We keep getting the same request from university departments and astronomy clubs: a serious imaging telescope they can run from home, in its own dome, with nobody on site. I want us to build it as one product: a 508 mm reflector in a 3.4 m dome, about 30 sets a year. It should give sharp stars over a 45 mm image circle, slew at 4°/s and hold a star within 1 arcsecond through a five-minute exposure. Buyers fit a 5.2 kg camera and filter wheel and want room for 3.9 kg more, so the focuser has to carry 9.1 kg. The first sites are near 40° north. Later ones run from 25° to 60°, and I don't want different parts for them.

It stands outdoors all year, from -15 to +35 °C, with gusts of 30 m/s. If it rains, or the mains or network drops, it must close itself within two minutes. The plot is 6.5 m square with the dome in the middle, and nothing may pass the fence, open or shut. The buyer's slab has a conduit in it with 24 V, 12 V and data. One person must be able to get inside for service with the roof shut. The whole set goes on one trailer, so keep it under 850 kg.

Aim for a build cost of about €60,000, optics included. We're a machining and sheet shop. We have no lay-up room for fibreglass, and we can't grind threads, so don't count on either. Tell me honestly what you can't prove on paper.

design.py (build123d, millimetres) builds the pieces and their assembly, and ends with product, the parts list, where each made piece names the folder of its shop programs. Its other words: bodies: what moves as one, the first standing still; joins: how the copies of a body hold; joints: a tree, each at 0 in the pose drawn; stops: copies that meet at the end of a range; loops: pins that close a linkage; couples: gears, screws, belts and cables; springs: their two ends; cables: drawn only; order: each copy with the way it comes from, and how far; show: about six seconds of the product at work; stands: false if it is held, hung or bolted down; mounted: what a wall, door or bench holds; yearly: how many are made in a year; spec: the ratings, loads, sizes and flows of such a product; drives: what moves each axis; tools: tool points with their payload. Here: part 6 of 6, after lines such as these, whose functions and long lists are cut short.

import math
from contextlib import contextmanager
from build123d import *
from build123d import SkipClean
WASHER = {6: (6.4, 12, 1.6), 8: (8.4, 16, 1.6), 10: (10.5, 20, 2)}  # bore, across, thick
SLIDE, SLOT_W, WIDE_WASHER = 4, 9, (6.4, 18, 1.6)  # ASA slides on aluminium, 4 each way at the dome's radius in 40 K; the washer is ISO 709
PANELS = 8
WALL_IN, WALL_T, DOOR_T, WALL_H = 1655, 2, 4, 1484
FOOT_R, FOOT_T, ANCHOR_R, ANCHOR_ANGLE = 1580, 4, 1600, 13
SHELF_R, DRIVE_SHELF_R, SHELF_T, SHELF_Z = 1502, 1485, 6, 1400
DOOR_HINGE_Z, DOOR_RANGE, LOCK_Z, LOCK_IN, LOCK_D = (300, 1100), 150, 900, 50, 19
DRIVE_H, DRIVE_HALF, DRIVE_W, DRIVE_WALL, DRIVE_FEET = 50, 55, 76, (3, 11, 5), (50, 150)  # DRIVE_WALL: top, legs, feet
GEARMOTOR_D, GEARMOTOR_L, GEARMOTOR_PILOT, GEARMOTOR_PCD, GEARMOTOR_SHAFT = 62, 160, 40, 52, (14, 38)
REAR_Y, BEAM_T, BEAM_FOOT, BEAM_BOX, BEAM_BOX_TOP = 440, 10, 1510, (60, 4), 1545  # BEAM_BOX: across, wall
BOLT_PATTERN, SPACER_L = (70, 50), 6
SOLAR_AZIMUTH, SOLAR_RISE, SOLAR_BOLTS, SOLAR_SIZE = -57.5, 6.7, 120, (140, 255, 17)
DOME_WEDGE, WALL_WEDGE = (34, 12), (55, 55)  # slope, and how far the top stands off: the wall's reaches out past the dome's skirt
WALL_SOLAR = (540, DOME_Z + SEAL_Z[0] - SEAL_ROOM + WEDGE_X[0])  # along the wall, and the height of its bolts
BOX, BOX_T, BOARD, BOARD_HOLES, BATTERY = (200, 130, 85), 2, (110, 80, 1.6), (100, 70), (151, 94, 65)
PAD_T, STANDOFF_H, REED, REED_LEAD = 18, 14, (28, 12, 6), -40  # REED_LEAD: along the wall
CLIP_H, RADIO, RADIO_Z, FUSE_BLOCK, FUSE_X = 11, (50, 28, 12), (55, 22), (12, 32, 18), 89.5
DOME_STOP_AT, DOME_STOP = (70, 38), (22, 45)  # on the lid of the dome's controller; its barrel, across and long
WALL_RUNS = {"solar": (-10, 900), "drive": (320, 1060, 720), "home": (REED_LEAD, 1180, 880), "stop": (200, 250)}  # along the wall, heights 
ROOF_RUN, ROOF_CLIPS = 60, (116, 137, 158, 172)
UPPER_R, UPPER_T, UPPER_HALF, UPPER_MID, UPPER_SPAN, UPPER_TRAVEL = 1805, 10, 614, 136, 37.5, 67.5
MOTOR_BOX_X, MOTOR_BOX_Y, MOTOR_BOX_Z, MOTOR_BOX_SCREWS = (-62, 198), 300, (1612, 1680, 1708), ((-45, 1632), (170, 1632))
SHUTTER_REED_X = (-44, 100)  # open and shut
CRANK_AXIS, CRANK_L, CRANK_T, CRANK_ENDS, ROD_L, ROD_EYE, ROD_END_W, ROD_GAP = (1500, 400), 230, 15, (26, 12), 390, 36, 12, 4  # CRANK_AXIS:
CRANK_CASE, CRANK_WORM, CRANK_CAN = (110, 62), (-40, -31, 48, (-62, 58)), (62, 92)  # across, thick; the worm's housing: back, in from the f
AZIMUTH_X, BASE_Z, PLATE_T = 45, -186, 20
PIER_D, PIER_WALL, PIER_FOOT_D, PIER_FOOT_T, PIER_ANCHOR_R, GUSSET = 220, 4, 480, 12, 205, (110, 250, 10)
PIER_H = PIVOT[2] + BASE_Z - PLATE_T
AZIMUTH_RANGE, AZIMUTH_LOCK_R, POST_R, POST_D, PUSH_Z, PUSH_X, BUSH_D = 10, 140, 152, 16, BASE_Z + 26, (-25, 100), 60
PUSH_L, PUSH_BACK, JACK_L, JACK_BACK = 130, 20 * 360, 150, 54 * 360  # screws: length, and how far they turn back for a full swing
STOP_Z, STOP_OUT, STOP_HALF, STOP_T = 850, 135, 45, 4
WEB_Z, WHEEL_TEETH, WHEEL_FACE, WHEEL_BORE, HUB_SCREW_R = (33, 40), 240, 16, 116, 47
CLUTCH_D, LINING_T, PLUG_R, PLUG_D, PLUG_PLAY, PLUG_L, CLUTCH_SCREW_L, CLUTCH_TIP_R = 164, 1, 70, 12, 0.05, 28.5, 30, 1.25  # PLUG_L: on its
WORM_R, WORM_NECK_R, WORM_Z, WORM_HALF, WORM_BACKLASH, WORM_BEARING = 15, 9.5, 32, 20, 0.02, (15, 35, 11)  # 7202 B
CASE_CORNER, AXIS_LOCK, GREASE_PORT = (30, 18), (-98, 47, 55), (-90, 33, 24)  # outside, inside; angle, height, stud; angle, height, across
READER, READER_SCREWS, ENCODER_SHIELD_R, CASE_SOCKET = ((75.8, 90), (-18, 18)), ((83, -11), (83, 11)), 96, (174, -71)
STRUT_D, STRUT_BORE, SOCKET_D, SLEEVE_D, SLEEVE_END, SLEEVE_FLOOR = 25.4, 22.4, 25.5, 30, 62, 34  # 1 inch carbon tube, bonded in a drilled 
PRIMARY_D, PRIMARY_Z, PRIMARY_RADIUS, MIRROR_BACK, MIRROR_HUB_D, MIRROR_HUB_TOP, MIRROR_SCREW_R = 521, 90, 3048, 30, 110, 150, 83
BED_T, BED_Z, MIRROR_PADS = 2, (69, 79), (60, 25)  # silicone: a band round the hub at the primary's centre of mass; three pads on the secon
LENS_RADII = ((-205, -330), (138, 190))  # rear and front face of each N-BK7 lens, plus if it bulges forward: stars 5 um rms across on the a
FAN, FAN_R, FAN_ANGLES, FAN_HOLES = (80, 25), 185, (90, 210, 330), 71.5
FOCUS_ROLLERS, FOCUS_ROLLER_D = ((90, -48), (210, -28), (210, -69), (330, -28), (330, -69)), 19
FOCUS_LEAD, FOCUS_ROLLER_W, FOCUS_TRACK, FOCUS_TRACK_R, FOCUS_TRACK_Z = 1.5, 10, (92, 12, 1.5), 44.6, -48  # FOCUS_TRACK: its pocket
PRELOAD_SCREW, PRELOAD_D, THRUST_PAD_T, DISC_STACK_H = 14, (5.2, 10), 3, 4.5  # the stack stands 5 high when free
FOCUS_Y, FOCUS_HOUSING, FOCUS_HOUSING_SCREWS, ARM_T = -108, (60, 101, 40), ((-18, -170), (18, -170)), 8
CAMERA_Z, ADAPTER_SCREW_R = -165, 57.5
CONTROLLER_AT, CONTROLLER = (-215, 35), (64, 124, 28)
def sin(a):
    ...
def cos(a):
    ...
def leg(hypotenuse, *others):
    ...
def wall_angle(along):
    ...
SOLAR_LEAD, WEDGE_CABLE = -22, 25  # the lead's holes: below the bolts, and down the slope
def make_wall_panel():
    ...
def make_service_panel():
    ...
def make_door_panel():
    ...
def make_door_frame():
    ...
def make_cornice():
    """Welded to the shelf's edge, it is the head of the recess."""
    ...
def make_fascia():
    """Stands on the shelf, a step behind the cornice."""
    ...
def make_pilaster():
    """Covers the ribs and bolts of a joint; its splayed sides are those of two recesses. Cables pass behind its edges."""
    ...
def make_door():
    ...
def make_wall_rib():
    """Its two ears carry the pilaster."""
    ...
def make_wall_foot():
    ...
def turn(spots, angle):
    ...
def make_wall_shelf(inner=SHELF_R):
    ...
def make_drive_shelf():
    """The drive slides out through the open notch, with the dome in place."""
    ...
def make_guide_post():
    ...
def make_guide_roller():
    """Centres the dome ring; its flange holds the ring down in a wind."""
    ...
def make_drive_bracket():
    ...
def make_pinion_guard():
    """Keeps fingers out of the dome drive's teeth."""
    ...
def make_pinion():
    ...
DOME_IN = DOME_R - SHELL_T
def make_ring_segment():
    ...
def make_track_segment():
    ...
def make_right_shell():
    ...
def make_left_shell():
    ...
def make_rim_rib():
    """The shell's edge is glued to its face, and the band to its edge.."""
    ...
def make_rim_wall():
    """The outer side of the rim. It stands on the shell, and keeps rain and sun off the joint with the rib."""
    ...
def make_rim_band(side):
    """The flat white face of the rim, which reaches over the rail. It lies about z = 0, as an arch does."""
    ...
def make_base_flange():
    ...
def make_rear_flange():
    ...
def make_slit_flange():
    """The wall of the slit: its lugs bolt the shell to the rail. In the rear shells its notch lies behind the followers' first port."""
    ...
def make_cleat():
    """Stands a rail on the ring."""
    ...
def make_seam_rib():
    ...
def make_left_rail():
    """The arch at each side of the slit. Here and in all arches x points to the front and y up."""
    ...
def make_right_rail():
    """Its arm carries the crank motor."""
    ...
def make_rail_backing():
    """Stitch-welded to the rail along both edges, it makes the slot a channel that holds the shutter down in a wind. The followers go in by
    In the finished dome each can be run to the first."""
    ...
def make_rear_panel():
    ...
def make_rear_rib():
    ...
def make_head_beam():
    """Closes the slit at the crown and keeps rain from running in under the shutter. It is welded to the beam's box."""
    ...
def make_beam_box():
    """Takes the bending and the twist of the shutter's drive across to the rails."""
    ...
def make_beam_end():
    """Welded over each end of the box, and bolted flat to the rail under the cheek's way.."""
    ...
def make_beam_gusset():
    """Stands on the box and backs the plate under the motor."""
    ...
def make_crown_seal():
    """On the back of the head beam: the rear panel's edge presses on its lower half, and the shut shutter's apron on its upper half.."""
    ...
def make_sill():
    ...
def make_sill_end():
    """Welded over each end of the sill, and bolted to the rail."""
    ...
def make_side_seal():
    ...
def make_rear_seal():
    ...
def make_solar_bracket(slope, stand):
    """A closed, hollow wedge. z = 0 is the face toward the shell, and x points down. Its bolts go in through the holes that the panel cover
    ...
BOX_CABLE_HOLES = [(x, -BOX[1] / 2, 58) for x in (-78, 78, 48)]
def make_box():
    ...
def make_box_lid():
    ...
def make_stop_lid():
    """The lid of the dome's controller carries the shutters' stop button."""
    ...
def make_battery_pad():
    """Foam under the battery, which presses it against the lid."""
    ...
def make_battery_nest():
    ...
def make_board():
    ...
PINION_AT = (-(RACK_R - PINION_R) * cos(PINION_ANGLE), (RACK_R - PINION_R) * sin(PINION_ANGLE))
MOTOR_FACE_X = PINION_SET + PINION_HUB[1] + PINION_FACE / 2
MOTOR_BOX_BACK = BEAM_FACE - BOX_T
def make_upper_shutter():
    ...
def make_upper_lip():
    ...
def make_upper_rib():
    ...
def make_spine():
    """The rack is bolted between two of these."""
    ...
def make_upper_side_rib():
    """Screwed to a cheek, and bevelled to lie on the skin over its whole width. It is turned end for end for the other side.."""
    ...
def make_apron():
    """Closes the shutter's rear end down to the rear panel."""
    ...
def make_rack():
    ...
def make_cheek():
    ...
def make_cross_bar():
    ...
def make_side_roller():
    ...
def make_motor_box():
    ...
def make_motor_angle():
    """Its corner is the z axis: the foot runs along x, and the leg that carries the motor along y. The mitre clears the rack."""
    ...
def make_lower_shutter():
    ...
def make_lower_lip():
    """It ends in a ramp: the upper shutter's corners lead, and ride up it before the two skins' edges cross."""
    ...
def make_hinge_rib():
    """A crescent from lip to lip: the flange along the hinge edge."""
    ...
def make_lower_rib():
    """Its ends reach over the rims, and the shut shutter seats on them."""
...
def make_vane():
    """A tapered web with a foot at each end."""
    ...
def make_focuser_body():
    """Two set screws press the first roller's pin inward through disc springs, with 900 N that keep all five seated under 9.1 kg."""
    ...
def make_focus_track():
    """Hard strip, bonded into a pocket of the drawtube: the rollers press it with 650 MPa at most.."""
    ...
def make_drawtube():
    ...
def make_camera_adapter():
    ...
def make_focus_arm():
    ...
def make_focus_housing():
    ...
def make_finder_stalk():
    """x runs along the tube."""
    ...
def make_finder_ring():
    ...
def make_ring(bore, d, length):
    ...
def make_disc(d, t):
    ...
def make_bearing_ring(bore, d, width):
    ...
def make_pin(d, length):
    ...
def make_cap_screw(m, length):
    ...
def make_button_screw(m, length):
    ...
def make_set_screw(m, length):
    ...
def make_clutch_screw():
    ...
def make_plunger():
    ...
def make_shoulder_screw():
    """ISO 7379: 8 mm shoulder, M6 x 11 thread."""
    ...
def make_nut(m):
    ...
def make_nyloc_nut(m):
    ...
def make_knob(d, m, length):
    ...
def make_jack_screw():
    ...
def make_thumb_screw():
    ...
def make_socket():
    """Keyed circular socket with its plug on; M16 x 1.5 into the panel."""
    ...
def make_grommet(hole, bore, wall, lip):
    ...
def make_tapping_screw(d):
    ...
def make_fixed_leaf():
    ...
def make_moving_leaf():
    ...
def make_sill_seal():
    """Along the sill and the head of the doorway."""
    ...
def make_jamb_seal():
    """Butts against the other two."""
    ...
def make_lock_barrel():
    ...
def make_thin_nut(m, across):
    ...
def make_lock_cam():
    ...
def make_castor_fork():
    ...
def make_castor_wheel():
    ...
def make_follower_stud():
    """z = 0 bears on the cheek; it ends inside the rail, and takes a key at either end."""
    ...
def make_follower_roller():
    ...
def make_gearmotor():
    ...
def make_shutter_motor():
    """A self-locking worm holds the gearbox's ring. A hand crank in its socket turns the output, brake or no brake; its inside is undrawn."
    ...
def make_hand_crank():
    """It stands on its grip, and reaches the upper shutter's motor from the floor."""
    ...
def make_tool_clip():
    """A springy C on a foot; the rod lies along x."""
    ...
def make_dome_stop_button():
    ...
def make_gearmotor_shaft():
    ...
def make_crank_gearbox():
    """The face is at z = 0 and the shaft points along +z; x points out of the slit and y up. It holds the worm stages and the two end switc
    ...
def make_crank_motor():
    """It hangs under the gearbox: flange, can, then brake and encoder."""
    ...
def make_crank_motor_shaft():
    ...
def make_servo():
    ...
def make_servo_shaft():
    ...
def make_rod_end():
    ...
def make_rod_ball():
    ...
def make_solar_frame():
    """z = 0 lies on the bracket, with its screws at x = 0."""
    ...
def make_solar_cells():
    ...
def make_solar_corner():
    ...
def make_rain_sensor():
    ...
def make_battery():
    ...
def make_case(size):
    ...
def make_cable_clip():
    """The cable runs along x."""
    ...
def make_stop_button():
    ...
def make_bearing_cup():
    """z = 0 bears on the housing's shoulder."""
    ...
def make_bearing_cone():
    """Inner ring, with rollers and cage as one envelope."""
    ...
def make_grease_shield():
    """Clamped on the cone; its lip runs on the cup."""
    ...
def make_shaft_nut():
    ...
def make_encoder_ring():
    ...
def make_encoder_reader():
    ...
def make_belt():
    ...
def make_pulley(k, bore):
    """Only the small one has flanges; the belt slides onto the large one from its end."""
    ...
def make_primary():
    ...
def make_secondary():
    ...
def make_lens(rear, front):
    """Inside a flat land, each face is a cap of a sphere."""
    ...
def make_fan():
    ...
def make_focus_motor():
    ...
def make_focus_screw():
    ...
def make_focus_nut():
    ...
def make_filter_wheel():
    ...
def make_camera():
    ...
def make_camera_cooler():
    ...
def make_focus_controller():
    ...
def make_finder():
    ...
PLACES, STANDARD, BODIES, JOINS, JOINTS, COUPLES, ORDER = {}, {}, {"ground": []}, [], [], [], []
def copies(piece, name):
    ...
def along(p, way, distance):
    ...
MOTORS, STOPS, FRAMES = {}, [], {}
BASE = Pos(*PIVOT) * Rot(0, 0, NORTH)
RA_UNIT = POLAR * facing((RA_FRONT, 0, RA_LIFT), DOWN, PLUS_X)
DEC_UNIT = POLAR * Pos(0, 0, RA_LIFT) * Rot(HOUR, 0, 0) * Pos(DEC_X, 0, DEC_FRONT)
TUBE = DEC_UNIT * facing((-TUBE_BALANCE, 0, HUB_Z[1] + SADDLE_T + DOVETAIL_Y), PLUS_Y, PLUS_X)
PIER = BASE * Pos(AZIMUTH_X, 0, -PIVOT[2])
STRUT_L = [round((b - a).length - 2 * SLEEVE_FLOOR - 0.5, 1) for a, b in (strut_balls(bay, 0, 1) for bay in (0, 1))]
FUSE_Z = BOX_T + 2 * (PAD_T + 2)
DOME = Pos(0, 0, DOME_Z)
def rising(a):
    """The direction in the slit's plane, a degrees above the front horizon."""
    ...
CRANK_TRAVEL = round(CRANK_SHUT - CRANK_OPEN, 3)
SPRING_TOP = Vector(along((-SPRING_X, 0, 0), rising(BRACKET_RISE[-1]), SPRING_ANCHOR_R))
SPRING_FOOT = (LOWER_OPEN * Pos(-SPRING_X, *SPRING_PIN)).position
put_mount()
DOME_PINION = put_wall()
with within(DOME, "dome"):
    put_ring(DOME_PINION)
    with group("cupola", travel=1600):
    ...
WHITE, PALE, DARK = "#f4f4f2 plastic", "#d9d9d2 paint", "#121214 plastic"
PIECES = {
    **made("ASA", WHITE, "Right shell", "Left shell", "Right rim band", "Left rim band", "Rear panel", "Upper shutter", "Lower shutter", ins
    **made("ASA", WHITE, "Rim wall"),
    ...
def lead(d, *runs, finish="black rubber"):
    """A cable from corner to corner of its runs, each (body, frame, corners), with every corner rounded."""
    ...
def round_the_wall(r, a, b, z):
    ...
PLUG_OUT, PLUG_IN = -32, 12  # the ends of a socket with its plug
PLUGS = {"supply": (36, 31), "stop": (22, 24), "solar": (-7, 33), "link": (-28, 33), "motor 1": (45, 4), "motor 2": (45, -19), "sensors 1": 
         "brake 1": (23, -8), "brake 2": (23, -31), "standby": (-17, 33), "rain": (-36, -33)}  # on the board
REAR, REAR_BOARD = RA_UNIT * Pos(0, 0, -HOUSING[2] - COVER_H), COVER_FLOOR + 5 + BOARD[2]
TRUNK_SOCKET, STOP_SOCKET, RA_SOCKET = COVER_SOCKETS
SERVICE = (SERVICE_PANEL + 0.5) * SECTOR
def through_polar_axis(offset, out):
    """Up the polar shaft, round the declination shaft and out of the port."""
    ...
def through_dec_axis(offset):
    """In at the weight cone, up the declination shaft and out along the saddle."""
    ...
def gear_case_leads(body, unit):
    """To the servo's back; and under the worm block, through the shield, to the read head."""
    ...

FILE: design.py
def into_box(name, body, side, offset=(0, 0), plug=None):
    """Up through a grommet, to a plug on the board or to the battery's fuse block."""
    x, y, z = Vector(BOX_CABLE_HOLES[side > 0]) + Vector(offset[0], 0, offset[1])
    if plug:
        inside = [(x, y + 23, z), (*PLUGS[plug], 36 + 3.5 * list(PLUGS).index(plug)), (*PLUGS[plug], STANDOFF_H + BOARD[2])]
    else:
        inside = [(x, y + 8, z), (FUSE_X, y + 26, z - 6), (FUSE_X, -FUSE_BLOCK[1] / 2, z - 6)]
    return (body, FRAMES[name], [(x, y - 45 - 2 * offset[1], z), *inside])


def motor_tails(name, body, side, offset, n):
    """Inside its grommet a motor's cable splits: the cores for brake, encoder and switches go to their own plugs."""
    x, y, z = Vector(BOX_CABLE_HOLES[side > 0]) + Vector(offset[0], 0, offset[1])
    return [lead(2, (body, FRAMES[name], [(x, y, z), (x, y + 14, z), (*PLUGS[plug], high), (*PLUGS[plug], STANDOFF_H + BOARD[2])])) for plug, high in ((f"brake {n}", 70), (f"sensors {n}", 76))]


def board_tail(x, y, z, high, plug):
    return lead(2, ("elevation", REAR, [(x, y, z), (x, y, high), (*PLUGS[plug], high), (*PLUGS[plug], REAR_BOARD)]))


def battery_tails(name, body):
    x, z = BATTERY[0] / 2 + 6, BOX_T + PAD_T + 50.5
    return [lead(2, (body, FRAMES[name], [(x, 20 * side, z), (FUSE_X, 20 * side, z), (FUSE_X, 5 * side, z), (FUSE_X, 5 * side, FUSE_Z + FUSE_BLOCK[2])]), finish=colour) for side, colour in ((1, "red plastic"), (-1, "black plastic"))]


def radio_lead(name, body):
    y = -(BOX[1] + RADIO[2]) / 2
    return lead(2.5, (body, FRAMES[name], [(-RADIO[0] / 2, y, RADIO_Z[0]), (-48, y, RADIO_Z[0]), (-48, y - 45, 61)]), into_box(name, body, -1, GROMMET_PLACES[2], "link"))


def stop_link_lead(offset, *inside):
    """From the stop link's receiver, through the third grommet of the dome's controller."""
    (x, y, z), out = BOX_CABLE_HOLES[2], -(BOX[1] + RADIO[2]) / 2
    x += offset
    return lead(3, ("dome", FRAMES["dome controller"], [(RADIO[0] / 2, out, RADIO_Z[1] - offset), (x, out, RADIO_Z[1] - offset), (x, y - 35, RADIO_Z[1] - offset), (x, y - 35, z), (x, y + 16, z), *inside]))


def backward(run):
    return (*run[:2], run[2][::-1])


def bearing(run):
    """The angle round the dome at which a run starts."""
    x, y, _ = (run[1] * Pos(*run[2][0])).position
    return math.degrees(math.atan2(y, x))


def on_ring(r, start, box_run):
    return [("dome", DOME, round_the_wall(r, start, bearing(box_run), 2.3)), box_run]


def through_shell(name, body, reach=34):
    """From the back of a solar panel or of the rain sensor, through bracket and shell, to reach behind the bracket."""
    foot, face = FRAMES[name]
    return [(body, face, [(WEDGE_CABLE, 0, 0), (WEDGE_CABLE, 0, -22)]), (body, foot, [(-SOLAR_LEAD, 0, 25), (-SOLAR_LEAD, 0, -reach)])]


def down_the_wall(distance, *heights):
    return ("ground", Rot(0, 0, SERVICE + wall_angle(distance)), [(WALL_IN - CLIP_H, 0, z) for z in heights])


def hank(centre, r, turns):
    """Spare cable, wound into a coil that hangs at the back plate."""
    place = Pos(*centre) * Rot(0, 0, 10)
    return ("declination", TUBE * place, [(-k * 0.6, r * sin(60 - 45 * k), r * cos(60 - 45 * k)) for k in range(8 * turns + 1)])


ON_TUBE, ON_FOCUSER, CONTROLLER_X, CONTROLLER_Y = ("declination", TUBE), ("focus", TUBE), *CONTROLLER_AT
CONTROLLER_SIDE, CONTROLLER_ENDS = CONTROLLER_X + CONTROLLER[0] / 2, [CONTROLLER_Y + side * CONTROLLER[1] / 2 for side in (-1, 1)]
FAN_SIDES = {(a, side): (*turn([(FAN_R, side * FAN[0] / 2)], a)[0], -4) for a in FAN_ANGLES for side in (-1, 1)}
GROMMET_PLACES = ((-2.4, -0.7), (2.4, -0.7), (0, 3))
MOTOR_END = MOTOR_FACE_X + GEARMOTOR_L - 14
DOME_STOP_R, DOME_STOP_Z = DOME_STOP[0] / 2 - 1, BOX[2] + BOX_T - DOME_STOP[1] + 8  # the button's terminals

CABLES = [
    # Trunk: 24 V, 12 V and data from the conduit in the slab, up the pier to the mount
    lead(9, ("ground", PIER, [(0, -7, 0), (0, -7, PIER_H - 100)]), ("azimuth", BASE, [(AZIMUTH_X, -7, BASE_Z - 66), (AZIMUTH_X, -7, -138), (-70, -35, -152), (-220, -62, -152)]),
         ("elevation", REAR, [(*TRUNK_SOCKET, -110), (*TRUNK_SOCKET, PLUG_OUT)])),
    lead(3, ("elevation", REAR, [(TRUNK_SOCKET[0] + 3, TRUNK_SOCKET[1], PLUG_IN), (TRUNK_SOCKET[0] + 3, TRUNK_SOCKET[1], 23), (-10, 31, 23), (*PLUGS["supply"], 23), (*PLUGS["supply"], REAR_BOARD)])),
    board_tail(TRUNK_SOCKET[0] - 1, TRUNK_SOCKET[1] - 4, PLUG_IN, 39, "link"),
    # The trunk's second data pair, to the radio on the pier
    lead(2.5, ("ground", PIER, [(-12, 4, 0), (-12, 4, STOP_HOLE_Z), (-3.7, 60, STOP_HOLE_Z), (-3.7, STOP_OUT - 8, STOP_HOLE_Z), (-STOP_HALF - 8, STOP_OUT - 20, STOP_HOLE_Z), (-STOP_HALF - 8, STOP_OUT - 20, STOP_Z - RADIO[0] / 2)])),
    # Stop button: one contact for the stop link, one for the mount, one for the focus controller, and one for the dome drive
    lead(2.5, ("ground", PIER, [(27, STOP_OUT + 12, STOP_Z - 34), (27, STOP_OUT + 12, STOP_HOLE_Z), (STOP_HALF + 8, STOP_OUT - 20, STOP_HOLE_Z), (STOP_HALF + 8, STOP_OUT - 20, STOP_Z - RADIO[0] / 2)])),
    lead(5, ("ground", PIER, [(-10, STOP_OUT + 25, STOP_Z - 34), (-10, STOP_OUT + 25, STOP_HOLE_Z), (0, STOP_OUT, STOP_HOLE_Z), (0, 7, STOP_HOLE_Z), (0, 7, PIER_H - 100)]),
         ("azimuth", BASE, [(AZIMUTH_X, 7, BASE_Z - 66), (AZIMUTH_X, 7, -130), (-70, -20, -140), (-175, -62, -138)]), ("elevation", REAR, [(*STOP_SOCKET, -75), (*STOP_SOCKET, PLUG_OUT)])),
    lead(3, ("elevation", REAR, [(*STOP_SOCKET, PLUG_IN), (*STOP_SOCKET, 31), (*PLUGS["stop"], 31), (*PLUGS["stop"], REAR_BOARD)])),
    lead(4.5, ("ground", PIER, [(15, STOP_OUT + 25, STOP_Z - 34), (15, STOP_OUT + 25, 600), (25, 130, 500), (30, 130, 25), (30, 250, 25), (-100, 330, 2.3)]),
         ("ground", Rot(0, 0, SERVICE + wall_angle(WALL_RUNS["stop"][0])), [(FOOT_R - 120, 0, 2.3), (FOOT_R - 10, 0, 10)]), down_the_wall(WALL_RUNS["stop"][0], 10, 450),
         into_box("wall controller", "ground", -1, GROMMET_PLACES[1], "stop")),
    # Right ascension: servo and axis encoder
    lead(3, ("elevation", REAR, [(*RA_SOCKET, PLUG_IN), (*RA_SOCKET, 32), (*PLUGS["motor 1"], 32), (*PLUGS["motor 1"], REAR_BOARD)])),
    lead(6, ("elevation", REAR, [(*RA_SOCKET, PLUG_OUT), (*RA_SOCKET, -56), (92, -85, -56), (92, -85, 130)]), ("elevation", RA_UNIT, [(*CASE_SOCKET, -80), (*CASE_SOCKET, PLUG_OUT)])),
    board_tail(RA_SOCKET[0] - 4, RA_SOCKET[1], PLUG_IN, 28, "sensors 1"),
    *gear_case_leads("elevation", RA_UNIT),
    # Declination: servo and axis encoder
    lead(6, ("elevation", REAR, [(*PLUGS["motor 2"], REAR_BOARD), (7, 0, 40), (7, 0, 100)]), through_polar_axis(-7, 130), ("right ascension", DEC_UNIT, [(105, -130, -115), (*CASE_SOCKET, -80), (*CASE_SOCKET, PLUG_OUT)])),
    lead(2, ("elevation", REAR, [(*PLUGS["sensors 2"], REAR_BOARD), (*PLUGS["sensors 2"], 26), (-4, 6, 44), (-4, 0, 100)]), through_polar_axis(4, 134),
         ("right ascension", DEC_UNIT, [(109, -133, -118), (CASE_SOCKET[0] + 4, CASE_SOCKET[1], -80), (CASE_SOCKET[0] + 4, CASE_SOCKET[1], PLUG_OUT)])),
    *gear_case_leads("right ascension", DEC_UNIT),
    # Camera and filter wheel: 12 V and data straight from the trunk. The focus controller takes them by way of the stop socket
    lead(3, ("elevation", REAR, [(TRUNK_SOCKET[0], TRUNK_SOCKET[1] + 4, PLUG_IN), (TRUNK_SOCKET[0], TRUNK_SOCKET[1] + 4, 44), (STOP_SOCKET[0] - 4, STOP_SOCKET[1], 44), (STOP_SOCKET[0] - 4, STOP_SOCKET[1], PLUG_IN)])),
    lead(6, ("elevation", REAR, [(TRUNK_SOCKET[0] - 3, TRUNK_SOCKET[1], PLUG_IN), (TRUNK_SOCKET[0] - 3, TRUNK_SOCKET[1], 35), (0, 0, 35), (0, 0, 100)]), through_polar_axis(0, 146), *through_dec_axis(3),
         (*ON_TUBE, [(-60, -300, -110), (-110, -200, -250)]), (*ON_FOCUSER, [(-130, -40, -290), (-130, -10, -234), (-89, -10, -234)])),
    lead(4, ("elevation", REAR, [(STOP_SOCKET[0], STOP_SOCKET[1] + 4, PLUG_IN), (STOP_SOCKET[0], STOP_SOCKET[1] + 4, 29), (-7, -6, 29), (-7, 0, 100)]), through_polar_axis(7, 160), *through_dec_axis(-3.5),
         (*ON_TUBE, [(-8, -335, -10), (-18, -295, -10), (-235, -150, -10), (-235, CONTROLLER_ENDS[0], -14)])),
    # Focus motor, with its spare length in a hank, and the three fans
    lead(5, (*ON_TUBE, [(CONTROLLER_X, CONTROLLER_ENDS[1], -15), (CONTROLLER_X - 10, 125, -22), (-275, 112, -60), (-278, 58, -78), (-295, 0, -60)]), hank((-312, -103, -60), 54, 3),
         (*ON_TUBE, [(-300, -120, -22), (-200, -175, -50), (-40, FOCUS_Y - 36, -68), (0, FOCUS_Y - 36, -68), (0, FOCUS_Y - 36, -32), (0, FOCUS_Y - 18, -12)]), finish=WHITE),
    lead(2.5, (*ON_TUBE, [(CONTROLLER_SIDE, 75, -8), (-150, 75, -4), (-70, FAN_R, -4), FAN_SIDES[90, 1]])),
    lead(2.5, (*ON_TUBE, [(-195, CONTROLLER_ENDS[0], -8), FAN_SIDES[210, -1]])),
    lead(2.5, (*ON_TUBE, [FAN_SIDES[90, -1], (90, FAN_R, -4), (205, -15, -4), FAN_SIDES[330, 1]])),
    # Wall: solar panel, battery, dome drive and home switch
    lead(3.5, *through_shell("wall solar", "ground", 16), down_the_wall(WALL_SOLAR[0] - 30, WALL_SOLAR[1] - 60), down_the_wall(400, 1200), down_the_wall(200, 1170), down_the_wall(WALL_RUNS["solar"][0], 1130, 570),
         into_box("wall controller", "ground", 1, GROMMET_PLACES[2], "solar")),
    lead(4.5, backward(into_box("wall battery", "ground", 1)), into_box("wall controller", "ground", 1, GROMMET_PLACES[1], "supply")),
    *battery_tails("wall battery", "ground"),
    radio_lead("wall controller", "ground"),
    lead(4.5, ("ground", FRAMES["dome drive"], [(0, 0, DRIVE_H - GEARMOTOR_L), (0, 0, -160)]), down_the_wall(WALL_RUNS["drive"][0], 1130, 570), into_box("wall controller", "ground", -1, GROMMET_PLACES[0], "motor 1")),
    *motor_tails("wall controller", "ground", -1, GROMMET_PLACES[0], 1),
    lead(3, ("ground", PLACES["Reed switch"][0], [(-REED[0] / 2, 0, REED[2] / 2)]), down_the_wall(REED_LEAD, WALL_H - REED[1] / 2, 550), into_box("wall controller", "ground", 1, GROMMET_PLACES[0], "sensors 1")),
    # Dome: solar panel, battery, rain sensor, and the two shutter drives with their end switches
    lead(3.5, *through_shell("dome solar", "dome"), *on_ring(1608, SOLAR_AZIMUTH, into_box("dome controller", "dome", 1, GROMMET_PLACES[2], "solar"))),
    lead(4.5, backward(into_box("dome battery", "dome", 1)), *on_ring(1608, bearing(into_box("dome battery", "dome", 1)), into_box("dome controller", "dome", 1, GROMMET_PLACES[1], "supply"))),
    *battery_tails("dome battery", "dome"),
    radio_lead("dome controller", "dome"),
    stop_link_lead(2, (DOME_STOP_AT[0], 0, DOME_STOP_Z), (DOME_STOP_AT[0], DOME_STOP_AT[1] - DOME_STOP_R, DOME_STOP_Z)),
    lead(3, ("dome", FRAMES["dome controller"], [(DOME_STOP_AT[0] - DOME_STOP_R, DOME_STOP_AT[1], DOME_STOP_Z), (45, DOME_STOP_AT[1], DOME_STOP_Z), (*PLUGS["stop"], DOME_STOP_Z), (*PLUGS["stop"], STANDOFF_H + BOARD[2])])),
    stop_link_lead(-2, (*PLUGS["standby"], 62), (*PLUGS["standby"], STANDOFF_H + BOARD[2])),
    lead(3.5, *through_shell("rain", "dome"), into_box("dome controller", "dome", -1, GROMMET_PLACES[0], "rain")),
    lead(4.5, ("dome", FRAMES["crank drive"], [(0, 0, -CRANK_CAN[1]), (0, 0, -CRANK_CAN[1] - 60)]), *on_ring(1601, -64, into_box("dome controller", "dome", 1, GROMMET_PLACES[0], "motor 2"))),
    *motor_tails("dome controller", "dome", 1, GROMMET_PLACES[0], 2),
    lead(4.5, ("dome", DOME, [(MOTOR_END, PINION_AT[0] + 28, PINION_AT[1]), (MOTOR_END - 30, 411, 1650), (110, 411, 1629), (ROOF_RUN, 411, 1629), (ROOF_RUN, REAR_Y + 3, 1625)]),
         ("dome", DOME, [tuple(Vector(along((ROOF_RUN, 0, 0), rising(a), leg(DOME_IN, ROOF_RUN))) * (1 - CLIP_H / DOME_IN)) for a in range(109, 180, 7)]),
         *on_ring(1601, 89, into_box("dome controller", "dome", -1, GROMMET_PLACES[1], "motor 1"))),
    *motor_tails("dome controller", "dome", -1, GROMMET_PLACES[1], 1),
    lead(3, ("dome", DOME, [(SHUTTER_REED_X[0], MOTOR_BOX_BACK - REED[2], MOTOR_BOX_Z[1]), (SHUTTER_REED_X[0], 390, MOTOR_BOX_Z[1]), (SHUTTER_REED_X[0], MOTOR_BOX_Y + 10, PINION_AT[1]),
                            (MOTOR_END, MOTOR_BOX_Y + 10, PINION_AT[1]), (MOTOR_END, PINION_AT[0] - 28, PINION_AT[1])])),
    lead(3, ("dome", DOME, [(SHUTTER_REED_X[1] + REED[0] / 2, MOTOR_BOX_BACK - REED[2] / 2, MOTOR_BOX_Z[1]), (MOTOR_END, MOTOR_BOX_BACK - REED[2] / 2, MOTOR_BOX_Z[1]), (MOTOR_END, PINION_AT[0] + 26, PINION_AT[1] + 10)])),
]

if __name__ == "__main__":
    assembly = Compound(children=[
        *copies(make_pier_foot(), "Pier foot"),  # Pier foot
        *copies(make_pier_pipe(), "Pier pipe"),  # Pier pipe
        *copies(make_gusset(), "Gusset"),  # Gusset
        *copies(make_pier_top(), "Pier top"),  # Pier top
        *copies(make_stop_bracket(), "Stop bracket"),  # Stop bracket
        *copies(make_stop_button(), "Stop button"),  # Stop button
        *copies(make_grommet(16, 10, PIER_WALL, 2), "Pier grommet"),  # Pier grommet
        *copies(make_centre_bush(), "Centre bush"),  # Centre bush
        *copies(make_pin(POST_D, 80), "Azimuth post"),  # Azimuth post
        *copies(make_base_plate(), "Base plate"),  # Base plate
        *copies(make_side_plate(), "Side plate"),  # Side plate
        *copies(make_push_block(), "Push block"),  # Push block
        *copies(make_jack_block(), "Jack block"),  # Jack block
        *copies(make_knob(45, 10, PUSH_L), "Push knob"),  # Push knob
        *copies(make_polar_housing(), "Polar housing"),  # Polar housing
        *copies(make_bearing_cup(), "Bearing cup"),  # Bearing cup
        *copies(make_bearing_cone(), "Bearing cone"),  # Bearing cone
        *copies(make_polar_gear_case(), "Polar gear case"),  # Polar gear case
        *copies(make_grease_cover(), "Grease cover"),  # Grease cover
        *copies(make_encoder_reader(), "Encoder reader"),  # Encoder reader
        *copies(make_encoder_shield(), "Encoder shield"),  # Encoder shield
        *copies(make_socket(), "Socket"),  # Socket
        *copies(make_axis_shaft(), "Axis shaft"),  # Axis shaft
        *copies(make_encoder_ring(), "Encoder ring"),  # Encoder ring
        *copies(make_shaft_nut(), "Shaft nut"),  # Shaft nut
        *copies(make_grease_shield(), "Grease shield"),  # Grease shield
        *copies(make_ring(WHEEL_BORE + 2, CLUTCH_D, LINING_T), "Clutch lining"),  # Clutch lining
        *copies(make_worm_wheel(), "Worm wheel"),  # Worm wheel
        *copies(make_worm(), "Worm"),  # Worm
        *copies(make_bearing_ring(WORM_BEARING[0], 22.5, WORM_BEARING[2]), "Worm bearing inner"),  # Worm bearing inner
        *copies(make_bearing_ring(22.6, *WORM_BEARING[1:]), "Worm bearing outer"),  # Worm bearing outer
        *copies(make_worm_block(), "Worm block"),  # Worm block
        *copies(make_worm_nut(), "Worm nut"),  # Worm nut
        *copies(make_plunger(), "Spring plunger"),  # Spring plunger
        *copies(make_servo(), "Servo"),  # Servo
        *copies(make_servo_shaft(), "Servo shaft"),  # Servo shaft
        *copies(make_pulley(0, 10), "Worm pulley"),  # Worm pulley
        *copies(make_pulley(1, 8), "Motor pulley"),  # Motor pulley
        *copies(make_belt(), "Belt"),  # Belt
        *copies(make_gear_lid(), "Gear lid"),  # Gear lid
        *copies(make_drive_lid(), "Drive lid"),  # Drive lid
        *copies(make_axis_hub(), "Axis hub"),  # Axis hub

        *copies(make_hub_seal(), "Hub seal"),  # Hub seal
        *copies(make_clutch_plug(), "Clutch plug"),  # Clutch plug
        *copies(make_clutch_screw(), "Clutch screw"),  # Clutch screw
        *copies(make_rear_cover(), "Rear cover"),  # Rear cover
        *copies(make_board(), "Board"),  # Board
        *copies(make_jack_lug(), "Jack lug"),  # Jack lug
        *copies(make_trunnion(), "Trunnion"),  # Trunnion
        *copies(make_knob(80, 12, 55), "Elevation knob"),  # Elevation knob
        *copies(make_jack_screw(), "Jack screw"),  # Jack screw
        *copies(make_dec_housing(), "Dec housing"),  # Dec housing
        *copies(make_dec_gear_case(), "Dec gear case"),  # Dec gear case
        *copies(make_knob(60, 10, AXIS_LOCK[2]), "Lock knob"),  # Lock knob
        *copies(make_port_cover(), "Port cover"),  # Port cover
        *copies(make_grommet(26, 21, 3, 2), "Port grommet"),  # Port grommet
        *copies(make_knob(63, 10, 20), "Cover knob"),  # Cover knob
        *copies(make_weight_cone(), "Weight cone"),  # Weight cone
        *copies(make_weight_shaft(), "Weight shaft"),  # Weight shaft
        *copies(make_end_plate(), "End plate"),  # End plate
        *copies(make_small_weight(), "Small weight"),  # Small weight
        *copies(make_large_weight(), "Large weight"),  # Large weight
        *copies(make_weight_stop(), "Weight stop"),  # Weight stop
        *copies(make_saddle(), "Saddle"),  # Saddle
        *copies(make_back_plate(), "Back plate"),  # Back plate
        *copies(make_node(), "Node"),  # Node
        *copies(make_dovetail_post(), "Dovetail post"),  # Dovetail post
        *copies(make_shroud(), "Shroud"),  # Shroud
        *copies(make_middle_ring(), "Middle ring"),  # Middle ring
        *copies(make_ring(STRUT_BORE, STRUT_D, STRUT_L[0]), "Short strut"),  # Short strut
        *copies(make_strut_end(), "Strut end"),  # Strut end
        *copies(make_node_cap(), "Node cap"),  # Node cap
        *copies(make_dovetail(), "Dovetail"),  # Dovetail
        *copies(make_mirror_hub(), "Mirror hub"),  # Mirror hub
        *copies(make_lens(*LENS_RADII[0]), "Rear lens"),  # Rear lens
        *copies(make_lens_spacer(), "Lens spacer"),  # Lens spacer
        *copies(make_lens(*LENS_RADII[1]), "Front lens"),  # Front lens
        *copies(make_primary(), "Primary mirror"),  # Primary mirror
        *copies(make_ring(MIRROR_HUB_D, PRIMARY_BORE, BED_Z[1] - BED_Z[0]), "Mirror bed"),  # Mirror bed
        *copies(make_retainer_pad(), "Retainer pad"),  # Retainer pad
        *copies(make_mirror_retainer(), "Mirror retainer"),  # Mirror retainer
        *copies(make_lower_baffle(), "Lower baffle"),  # Lower baffle
        *copies(make_upper_baffle(), "Upper baffle"),  # Upper baffle
        *copies(make_ring(STRUT_BORE, STRUT_D, STRUT_L[1]), "Long strut"),  # Long strut
        *copies(make_node(), "Front node"),  # Front node
        *copies(make_node_cap(), "Front node cap"),  # Front node cap
        *copies(make_secondary_cell(), "Secondary cell"),  # Secondary cell
        *copies(make_secondary(), "Secondary mirror"),  # Secondary mirror
        *copies(make_disc(MIRROR_PADS[1], BED_T), "Mirror pad"),  # Mirror pad
        *copies(make_secondary_baffle(), "Secondary baffle"),  # Secondary baffle
        *copies(make_spider_hub(), "Spider hub"),  # Spider hub
        *copies(make_vane(), "Vane"),  # Vane
        *copies(make_front_ring(), "Front ring"),  # Front ring
        *copies(make_fan(), "Fan"),  # Fan
        *copies(make_focus_controller(), "Focus controller"),  # Focus controller
        *copies(make_finder_stalk(), "Finder stalk"),  # Finder stalk
        *copies(make_finder_ring(), "Finder ring"),  # Finder ring
        *copies(make_finder(), "Finder"),  # Finder
        *copies(make_thumb_screw(), "Thumb screw"),  # Thumb screw
        *copies(make_focuser_body(), "Focuser body"),  # Focuser body
        *copies(make_ring(6, 10, FOCUS_ROLLER_W), "Focus bearing inner"),  # Focus bearing inner
        *copies(make_ring(10.1, FOCUS_ROLLER_D, FOCUS_ROLLER_W - 0.2), "Focus bearing outer"),  # Focus bearing outer
        *copies(make_pin(6, 40), "Focus pin"),  # Focus pin
        *copies(make_drawtube(), "Drawtube"),  # Drawtube
        *copies(make_focus_track(), "Focus track"),  # Focus track
        *copies(make_ring(*PRELOAD_D, THRUST_PAD_T), "Thrust pad"),  # Thrust pad
        *copies(make_ring(*PRELOAD_D, DISC_STACK_H), "Disc spring stack"),  # Disc spring stack
        *copies(make_focus_housing(), "Focus housing"),  # Focus housing
        *copies(make_focus_motor(), "Focus motor"),  # Focus motor
        *copies(make_focus_screw(), "Focus screw"),  # Focus screw
        *copies(make_focus_nut(), "Focus nut"),  # Focus nut
        *copies(make_focus_arm(), "Focus arm"),  # Focus arm
        *copies(make_filter_wheel(), "Filter wheel"),  # Filter wheel
        *copies(make_camera(), "Camera"),  # Camera
        *copies(make_camera_cooler(), "Camera cooler"),  # Camera cooler
        *copies(make_camera_adapter(), "Camera adapter"),  # Camera adapter
        *copies(make_jaw(), "Jaw"),  # Jaw
        *copies(make_wall_panel(), "Wall panel"),  # Wall panel
        *copies(make_wall_foot(), "Wall foot"),  # Wall foot
        *copies(make_wall_rib(), "Wall rib"),  # Wall rib
        *copies(make_wall_shelf(), "Wall shelf"),  # Wall shelf
        *copies(make_fascia(), "Fascia"),  # Fascia
        *copies(make_cornice(), "Cornice"),  # Cornice
        *copies(make_pilaster(), "Pilaster"),  # Pilaster
        *copies(make_guide_post(), "Guide post"),  # Guide post
        *copies(make_hand_crank(), "Hand crank"),  # Hand crank
        *copies(make_tool_clip(), "Tool clip"),  # Tool clip
        *copies(make_door_panel(), "Door panel"),  # Door panel
        *copies(make_door_frame(), "Door frame"),  # Door frame
        *copies(make_sill_seal(), "Sill seal"),  # Sill seal
        *copies(make_jamb_seal(), "Jamb seal"),  # Jamb seal
        *copies(make_door(), "Door"),  # Door
        *copies(make_lock_barrel(), "Lock barrel"),  # Lock barrel
        *copies(make_lock_cam(), "Lock cam"),  # Lock cam
        *copies(make_thin_nut(LOCK_D, 24), "Lock nut"),  # Lock nut
        *copies(make_fixed_leaf(), "Fixed leaf"),  # Fixed leaf
        *copies(make_moving_leaf(), "Moving leaf"),  # Moving leaf
        *copies(make_nyloc_nut(6), "Nyloc nut M6"),  # Nyloc nut M6
        *copies(make_service_panel(), "Service panel"),  # Service panel
        *copies(make_drive_shelf(), "Drive shelf"),  # Drive shelf
        *copies(make_ring(6.4, 12, SPACER_L), "Spacer"),  # Spacer
        *copies(make_box(), "Box"),  # Box
        *copies(make_grommet(16, 10, BOX_T, 2), "Grommet"),  # Grommet
        *copies(make_battery_pad(), "Battery pad"),  # Battery pad
        *copies(make_battery_nest(), "Battery nest"),  # Battery nest
        *copies(make_case(FUSE_BLOCK), "Fuse block"),  # Fuse block
        *copies(make_battery(), "Battery"),  # Battery
        *copies(make_box_lid(), "Box lid"),  # Box lid
        *copies(make_stop_lid(), "Stop lid"),  # Stop lid
        *copies(make_dome_stop_button(), "Dome stop button"),  # Dome stop button
        *copies(make_thin_nut(DOME_STOP[0], 27), "Button nut"),  # Button nut
        *copies(make_tapping_screw(3.5), "Lid screw"),  # Lid screw
        *copies(make_tapping_screw(2.9), "Board screw"),  # Board screw
        *copies(make_case(RADIO), "Radio"),  # Radio
        *copies(make_case(RADIO), "Stop transmitter"),  # Stop transmitter
        *copies(make_case(RADIO), "Stop receiver"),  # Stop receiver
        *copies(make_solar_bracket(*WALL_WEDGE), "Wall solar bracket"),  # Wall solar bracket
        *copies(make_solar_bracket(*DOME_WEDGE), "Solar bracket"),  # Solar bracket
        *copies(make_grommet(7, 4.5, 2, 0.7), "Solar grommet"),  # Solar grommet
        *copies(make_solar_frame(), "Solar frame"),  # Solar frame
        *copies(make_solar_cells(), "Solar cells"),  # Solar cells
        *copies(make_solar_corner(), "Solar corner"),  # Solar corner
        *copies(make_case(REED), "Reed switch"),  # Reed switch
        *copies(make_grommet(9, 5, SHELF_T, 1.5), "Shelf grommet"),  # Shelf grommet
        *copies(make_cable_clip(), "Cable clip"),  # Cable clip
        *copies(make_drive_bracket(), "Drive bracket"),  # Drive bracket
        *copies(make_gearmotor(), "Dome motor"),  # Dome motor
        *copies(make_gearmotor_shaft(), "Dome motor shaft"),  # Dome motor shaft
        *copies(make_pinion(), "Pinion"),  # Pinion
        *copies(make_pinion_guard(), "Pinion guard"),  # Pinion guard
        *copies(make_nyloc_nut(8), "Nyloc nut M8"),  # Nyloc nut M8
        *copies(make_castor_fork(), "Castor fork"),  # Castor fork
        *copies(make_castor_wheel(), "Castor wheel"),  # Castor wheel
        *copies(make_ring_segment(), "Ring segment"),  # Ring segment
        *copies(make_track_segment(), "Track segment"),  # Track segment
        *copies(make_case(REED), "Magnet"),  # Magnet
        *copies(make_guide_roller(), "Guide roller"),  # Guide roller
        *copies(make_ring(*WIDE_WASHER), "Guide washer"),  # Guide washer
        *copies(make_ring(*WIDE_WASHER), "Wide washer"),  # Wide washer
        *copies(make_rear_panel(), "Rear panel"),  # Rear panel
        *copies(make_rear_seal(), "Rear seal"),  # Rear seal
        *copies(make_rear_rib(), "Rear rib"),  # Rear rib
        *copies(make_rear_flange(), "Rear flange"),  # Rear flange
        *copies(make_crown_seal(), "Crown seal"),  # Crown seal
        *copies(make_cleat(), "Cleat"),  # Cleat
        *copies(make_head_beam(), "Head beam"),  # Head beam
        *copies(make_beam_box(), "Beam box"),  # Beam box
        *copies(make_beam_end(), "Beam end"),  # Beam end
        *copies(make_beam_gusset(), "Beam gusset"),  # Beam gusset
        *copies(make_left_rail(), "Left rail"),  # Left rail
        *copies(make_right_rail(), "Right rail"),  # Right rail
        *copies(make_rail_backing(), "Rail backing"),  # Rail backing
        *copies(make_sill(), "Sill"),  # Sill
        *copies(make_sill_end(), "Sill end"),  # Sill end
        *copies(make_right_shell(), "Right shell"),  # Right shell
        *copies(make_seam_rib(), "Seam rib"),  # Seam rib
        *copies(make_base_flange(), "Base flange"),  # Base flange
        *copies(make_rim_rib(), "Rim rib"),  # Rim rib
        *copies(make_rim_wall(), "Rim wall"),  # Rim wall
        *copies(make_rim_band(1), "Right rim band"),  # Right rim band
        *copies(make_rim_band(-1), "Left rim band"),  # Left rim band
        *copies(make_slit_flange(), "Slit flange"),  # Slit flange
        *copies(make_side_seal(), "Side seal"),  # Side seal
        *copies(make_crank_bracket(), "Crank bracket"),  # Crank bracket
        *copies(make_left_shell(), "Left shell"),  # Left shell
        *copies(make_spring_bracket(), "Spring bracket"),  # Spring bracket
        *copies(make_rain_sensor(), "Rain sensor"),  # Rain sensor
        *copies(make_motor_box(), "Motor box"),  # Motor box
        *copies(make_motor_angle(), "Motor angle"),  # Motor angle
        *copies(make_shutter_motor(), "Shutter motor"),  # Shutter motor
        *copies(make_gearmotor_shaft(), "Shutter motor shaft"),  # Shutter motor shaft
        *copies(make_cross_bar(), "Cross bar"),  # Cross bar
        *copies(make_cheek(), "Cheek"),  # Cheek
        *copies(make_side_roller(), "Side roller"),  # Side roller
        *copies(make_shoulder_screw(), "Shoulder screw"),  # Shoulder screw
        *copies(make_upper_rib(), "Upper rib"),  # Upper rib
        *copies(make_rack(), "Rack"),  # Rack
        *copies(make_spine(), "Spine"),  # Spine
        *copies(make_upper_side_rib(), "Upper side rib"),  # Upper side rib
        *copies(make_apron(), "Apron"),  # Apron
        *copies(make_upper_shutter(), "Upper shutter"),  # Upper shutter
        *copies(make_upper_lip(), "Upper lip"),  # Upper lip
        *copies(make_follower_stud(), "Follower stud"),  # Follower stud
        *copies(make_follower_roller(), "Follower roller"),  # Follower roller
        *copies(make_lower_shutter(), "Lower shutter"),  # Lower shutter
        *copies(make_hinge_rib(), "Hinge rib"),  # Hinge rib
        *copies(make_lower_side_rib(), "Lower side rib"),  # Lower side rib
        *copies(make_right_lower_side_rib(), "Right lower side rib"),  # Right lower side rib
        *copies(make_lower_stringer(), "Lower stringer"),  # Lower stringer
        *copies(make_pin_plate(), "Pin plate"),  # Pin plate
        *copies(make_lower_rib(), "Lower rib"),  # Lower rib
        *copies(make_lower_lip(), "Lower lip"),  # Lower lip
        *copies(make_spring_stud(), "Spring stud"),  # Spring stud
        *copies(make_crank_gearbox(), "Crank gearbox"),  # Crank gearbox
        *copies(make_crank_motor(), "Crank motor"),  # Crank motor
        *copies(make_crank_motor_shaft(), "Crank motor shaft"),  # Crank motor shaft
        *copies(make_crank(), "Crank"),  # Crank
        *copies(make_ring(8.2, 16, ROD_GAP), "Rod spacer"),  # Rod spacer
        *copies(make_rod(), "Rod"),  # Rod
        *copies(make_rod_end(), "Rod end"),  # Rod end
        *copies(make_rod_ball(), "Rod ball"),  # Rod ball
        *copies(make_spring_post(), "Spring post"),  # Spring post
        *copies(make_spring(), "Spring"),  # Spring
        *copies(make_button_screw(4, 12), "Button screw M4x12"),  # Button screw M4x12
        *copies(make_button_screw(4, 10), "Button screw M4x10"),  # Button screw M4x10
        *copies(make_button_screw(4, 20), "Button screw M4x20"),  # Button screw M4x20
        *copies(make_button_screw(5, 8), "Button screw M5x8"),  # Button screw M5x8
        *copies(make_button_screw(5, 12), "Button screw M5x12"),  # Button screw M5x12
        *copies(make_button_screw(5, 20), "Button screw M5x20"),  # Button screw M5x20
        *copies(make_button_screw(6, 16), "Button screw M6x16"),  # Button screw M6x16
        *copies(make_button_screw(6, 20), "Button screw M6x20"),  # Button screw M6x20
        *copies(make_cap_screw(3, 6), "Cap screw M3x6"),  # Cap screw M3x6
        *copies(make_cap_screw(3, 10), "Cap screw M3x10"),  # Cap screw M3x10
        *copies(make_cap_screw(3, 12), "Cap screw M3x12"),  # Cap screw M3x12
        *copies(make_cap_screw(3, 20), "Cap screw M3x20"),  # Cap screw M3x20
        *copies(make_cap_screw(4, 10), "Cap screw M4x10"),  # Cap screw M4x10
        *copies(make_cap_screw(4, 12), "Cap screw M4x12"),  # Cap screw M4x12
        *copies(make_cap_screw(4, 16), "Cap screw M4x16"),  # Cap screw M4x16
        *copies(make_cap_screw(4, 35), "Cap screw M4x35"),  # Cap screw M4x35
        *copies(make_cap_screw(4, 40), "Cap screw M4x40"),  # Cap screw M4x40
        *copies(make_cap_screw(5, 12), "Cap screw M5x12"),  # Cap screw M5x12
        *copies(make_cap_screw(5, 16), "Cap screw M5x16"),  # Cap screw M5x16
        *copies(make_cap_screw(5, 25), "Cap screw M5x25"),  # Cap screw M5x25
        *copies(make_cap_screw(5, 35), "Cap screw M5x35"),  # Cap screw M5x35
        *copies(make_cap_screw(6, 10), "Cap screw M6x10"),  # Cap screw M6x10
        *copies(make_cap_screw(6, 12), "Cap screw M6x12"),  # Cap screw M6x12
        *copies(make_cap_screw(6, 16), "Cap screw M6x16"),  # Cap screw M6x16
        *copies(make_cap_screw(6, 20), "Cap screw M6x20"),  # Cap screw M6x20
        *copies(make_cap_screw(6, 25), "Cap screw M6x25"),  # Cap screw M6x25
        *copies(make_cap_screw(6, 30), "Cap screw M6x30"),  # Cap screw M6x30
        *copies(make_cap_screw(6, 35), "Cap screw M6x35"),  # Cap screw M6x35
        *copies(make_cap_screw(6, 45), "Cap screw M6x45"),  # Cap screw M6x45
        *copies(make_cap_screw(8, 12), "Cap screw M8x12"),  # Cap screw M8x12
        *copies(make_cap_screw(8, 20), "Cap screw M8x20"),  # Cap screw M8x20
        *copies(make_cap_screw(8, 25), "Cap screw M8x25"),  # Cap screw M8x25
        *copies(make_cap_screw(8, 30), "Cap screw M8x30"),  # Cap screw M8x30
        *copies(make_cap_screw(8, 35), "Cap screw M8x35"),  # Cap screw M8x35
        *copies(make_cap_screw(8, 40), "Cap screw M8x40"),  # Cap screw M8x40
        *copies(make_cap_screw(8, 45), "Cap screw M8x45"),  # Cap screw M8x45
        *copies(make_cap_screw(10, 25), "Cap screw M10x25"),  # Cap screw M10x25
        *copies(make_cap_screw(10, 30), "Cap screw M10x30"),  # Cap screw M10x30
        *copies(make_cap_screw(10, 40), "Cap screw M10x40"),  # Cap screw M10x40
        *copies(make_cap_screw(10, 45), "Cap screw M10x45"),  # Cap screw M10x45
        *copies(make_cap_screw(10, 120), "Cap screw M10x120"),  # Cap screw M10x120
        *copies(make_cap_screw(12, 20), "Cap screw M12x20"),  # Cap screw M12x20
        *copies(make_cap_screw(12, 35), "Cap screw M12x35"),  # Cap screw M12x35
        *copies(make_cap_screw(16, 45), "Cap screw M16x45"),  # Cap screw M16x45
        *copies(make_set_screw(4, 6), "Set screw M4x6"),  # Set screw M4x6
        *copies(make_set_screw(4, 8), "Set screw M4x8"),  # Set screw M4x8
        *copies(make_set_screw(4, 16), "Set screw M4x16"),  # Set screw M4x16
        *copies(make_set_screw(5, 10), "Set screw M5x10"),  # Set screw M5x10
        *copies(make_set_screw(6, 25), "Set screw M6x25"),  # Set screw M6x25
        *copies(make_set_screw(6, 35), "Set screw M6x35"),  # Set screw M6x35
        *copies(make_set_screw(12, 10), "Set screw M12x10"),  # Set screw M12x10
        *copies(make_nut(8), "Nut M8"),  # Nut M8
        *copies(make_ring(*WASHER[10]), "Washer M10"),  # Washer M10
        *copies(make_ring(*WASHER[6]), "Washer M6"),  # Washer M6
        *copies(make_ring(*WASHER[8]), "Washer M8"),  # Washer M8
    ])

product = {
    "name": "Robotic 508 mm telescope in its dome",
    "yearly": 30,
    "pieces": PIECES,
    "bodies": BODIES,
    "joins": JOINS,
    "joints": JOINTS,
    "couples": COUPLES,
    "loops": LOOPS,
    "stops": STOPS,
    "springs": [{"copy": "Spring-1", "from": ["dome", list((DOME * Pos(SPRING_TOP)).position)], "to": ["lower shutter", list((DOME * Pos(SPRING_FOOT)).position)]}],
    # Each range is the axis' own, and the dome turns freely round the tube in all of them. The controller keeps the tube off the pier by the
    # absolute encoders, and shuts the lower shutter before the upper by their end switches
    "drives": [
        {"joint": "right ascension", "by": MOTORS["right ascension"], "rated": 125, "peak": 195, "speed": 4},  # 480 : 1 at 33%; the worms lock themselves
        {"joint": "declination", "by": MOTORS["declination"], "rated": 125, "peak": 195, "speed": 4},
        {"joint": "focus", "by": MOTORS["focus"], "rated": 150, "peak": 300, "speed": 1},
        {"joint": "dome", "by": MOTORS["dome"], "rated": 315, "peak": 440, "speed": 2.7, "brake": True},
        {"joint": "upper shutter", "by": MOTORS["upper shutter"], "rated": 940, "peak": 1300, "speed": 0.95, "brake": True},
        {"joint": "crank", "by": MOTORS["crank"], "rated": 90, "peak": 120, "speed": 10, "brake": True},
    ],
    "tools": [{"on": "Camera adapter-1", "at": list((TUBE * Pos(0, 0, CAMERA_Z)).position), "payload_kg": 3.9}],  # what the focuser's 9.1 kg leaves beside this camera
    # Rails: 24 V, 7.5 A for the mount and 12 V, 5 A for camera, focuser and fans, both fused in the cabinet that feeds the trunk; 12 V from a 7 Ah
    # battery in the wall and from another in the dome, each with a regulated 5 W panel, and a 10 A fuse and a cut-off at 11.4 V beside its terminals.
    # The panel charges by way of the board and back through that cut-off, which passes charging current when it has tripped and resets at 12.6 V.
    # The mount, the wall and the dome each have one board, with a 7.5 A fuse that a diode blows if the supply is reversed.
    # Each board has two 0.2 ohm drivers, limited to 3.5 A, which lose 1.3 W at 2.5 A; a driver's fault drops its brake.
    # Between moves a board switches off its drivers, relay, encoders and line drivers. The dome then takes 0.09 W (controller 0.03, radio 0.02, regulator,
    # stop receiver and rain sensor 0.01 each): 2 Wh a day, and 1.5 Wh more to open and shut. The wall takes 1.6 Wh, and 3 Wh for a night's turning. A panel
    # gives 9 Wh on a winter day, as the dome parks with it to the south. Under 12 V the controller shuts the roof and keeps it shut, before the cut-off acts.
    # Mount board: both servos (2.1 A, 3.3 A peak); motor encoders and absolute axis encoders on its two sensor plugs, so no homing is needed.
    # Each read head has an RS-422 transceiver, with a terminated pair for data and a pair for the clock, twisted and screened from the motor's cores.
    # Wall board: the dome motor (2.5 A, 3.5 A peak) on driver 1 with brake output 1; its encoder and the home switch on sensor plug 1.
    # Dome board: the shutter motor on driver 1 and the crank motor on driver 2, each with its brake output; each sensor plug takes the encoder,
    # and the open and the shut switch on inputs of their own; the rain sensor has its own plug, which stays on.
    # Commands: the trunk's data reaches the mount's link plug and the radio on the pier, which talks to the radios on the wall's and the dome's.
    # Rain, or five minutes without that link, shuts the roof on the dome's own battery. With that flat, the hand crank turns both shutters' motors.
    # A motor's cable also carries its brake, encoder and switches. The three boards are alike, so each has spare plugs.
    # Focus controller: the focus motor with its encoder, and the three fans.
    # Stop: each board's loop carries the coil of a relay with one contact for the motors and another for the brakes and the stop input, so a motor that
    # runs on can't keep its brake lifted. The pier's button opens the loops of mount and wall and the focus motor's supply, and keys the stop transmitter.
    # The dome's loop runs through its own button and the stop receiver, which latches open on that signal and shuts on the reset; silence leaves it as it is.
    "cables": CABLES,
    "order": ORDER,
    "show": [
        {"move": {"right ascension": -45, "declination": 50, "dome": 35}, "seconds": 2},
        {"move": {"focus": 15}, "seconds": 0.5},
        {"move": {"right ascension": 70, "declination": -30, "dome": -25, "focus": -10}, "seconds": 2.5},
        {"move": {"right ascension": 0, "declination": 0, "dome": 0, "focus": 0, "crank": CRANK_TRAVEL}, "seconds": 1.5},
        {"move": {"upper shutter": UPPER_TRAVEL}, "seconds": 1.5},
    ],
    "stands": False,
    "mounted": ["Pier foot-1"] + [f"Wall foot-{k + 1}" for k in range(PANELS)],  # anchored to the slab; the anchors are left out
    "spec": {"grams": 735000},
}
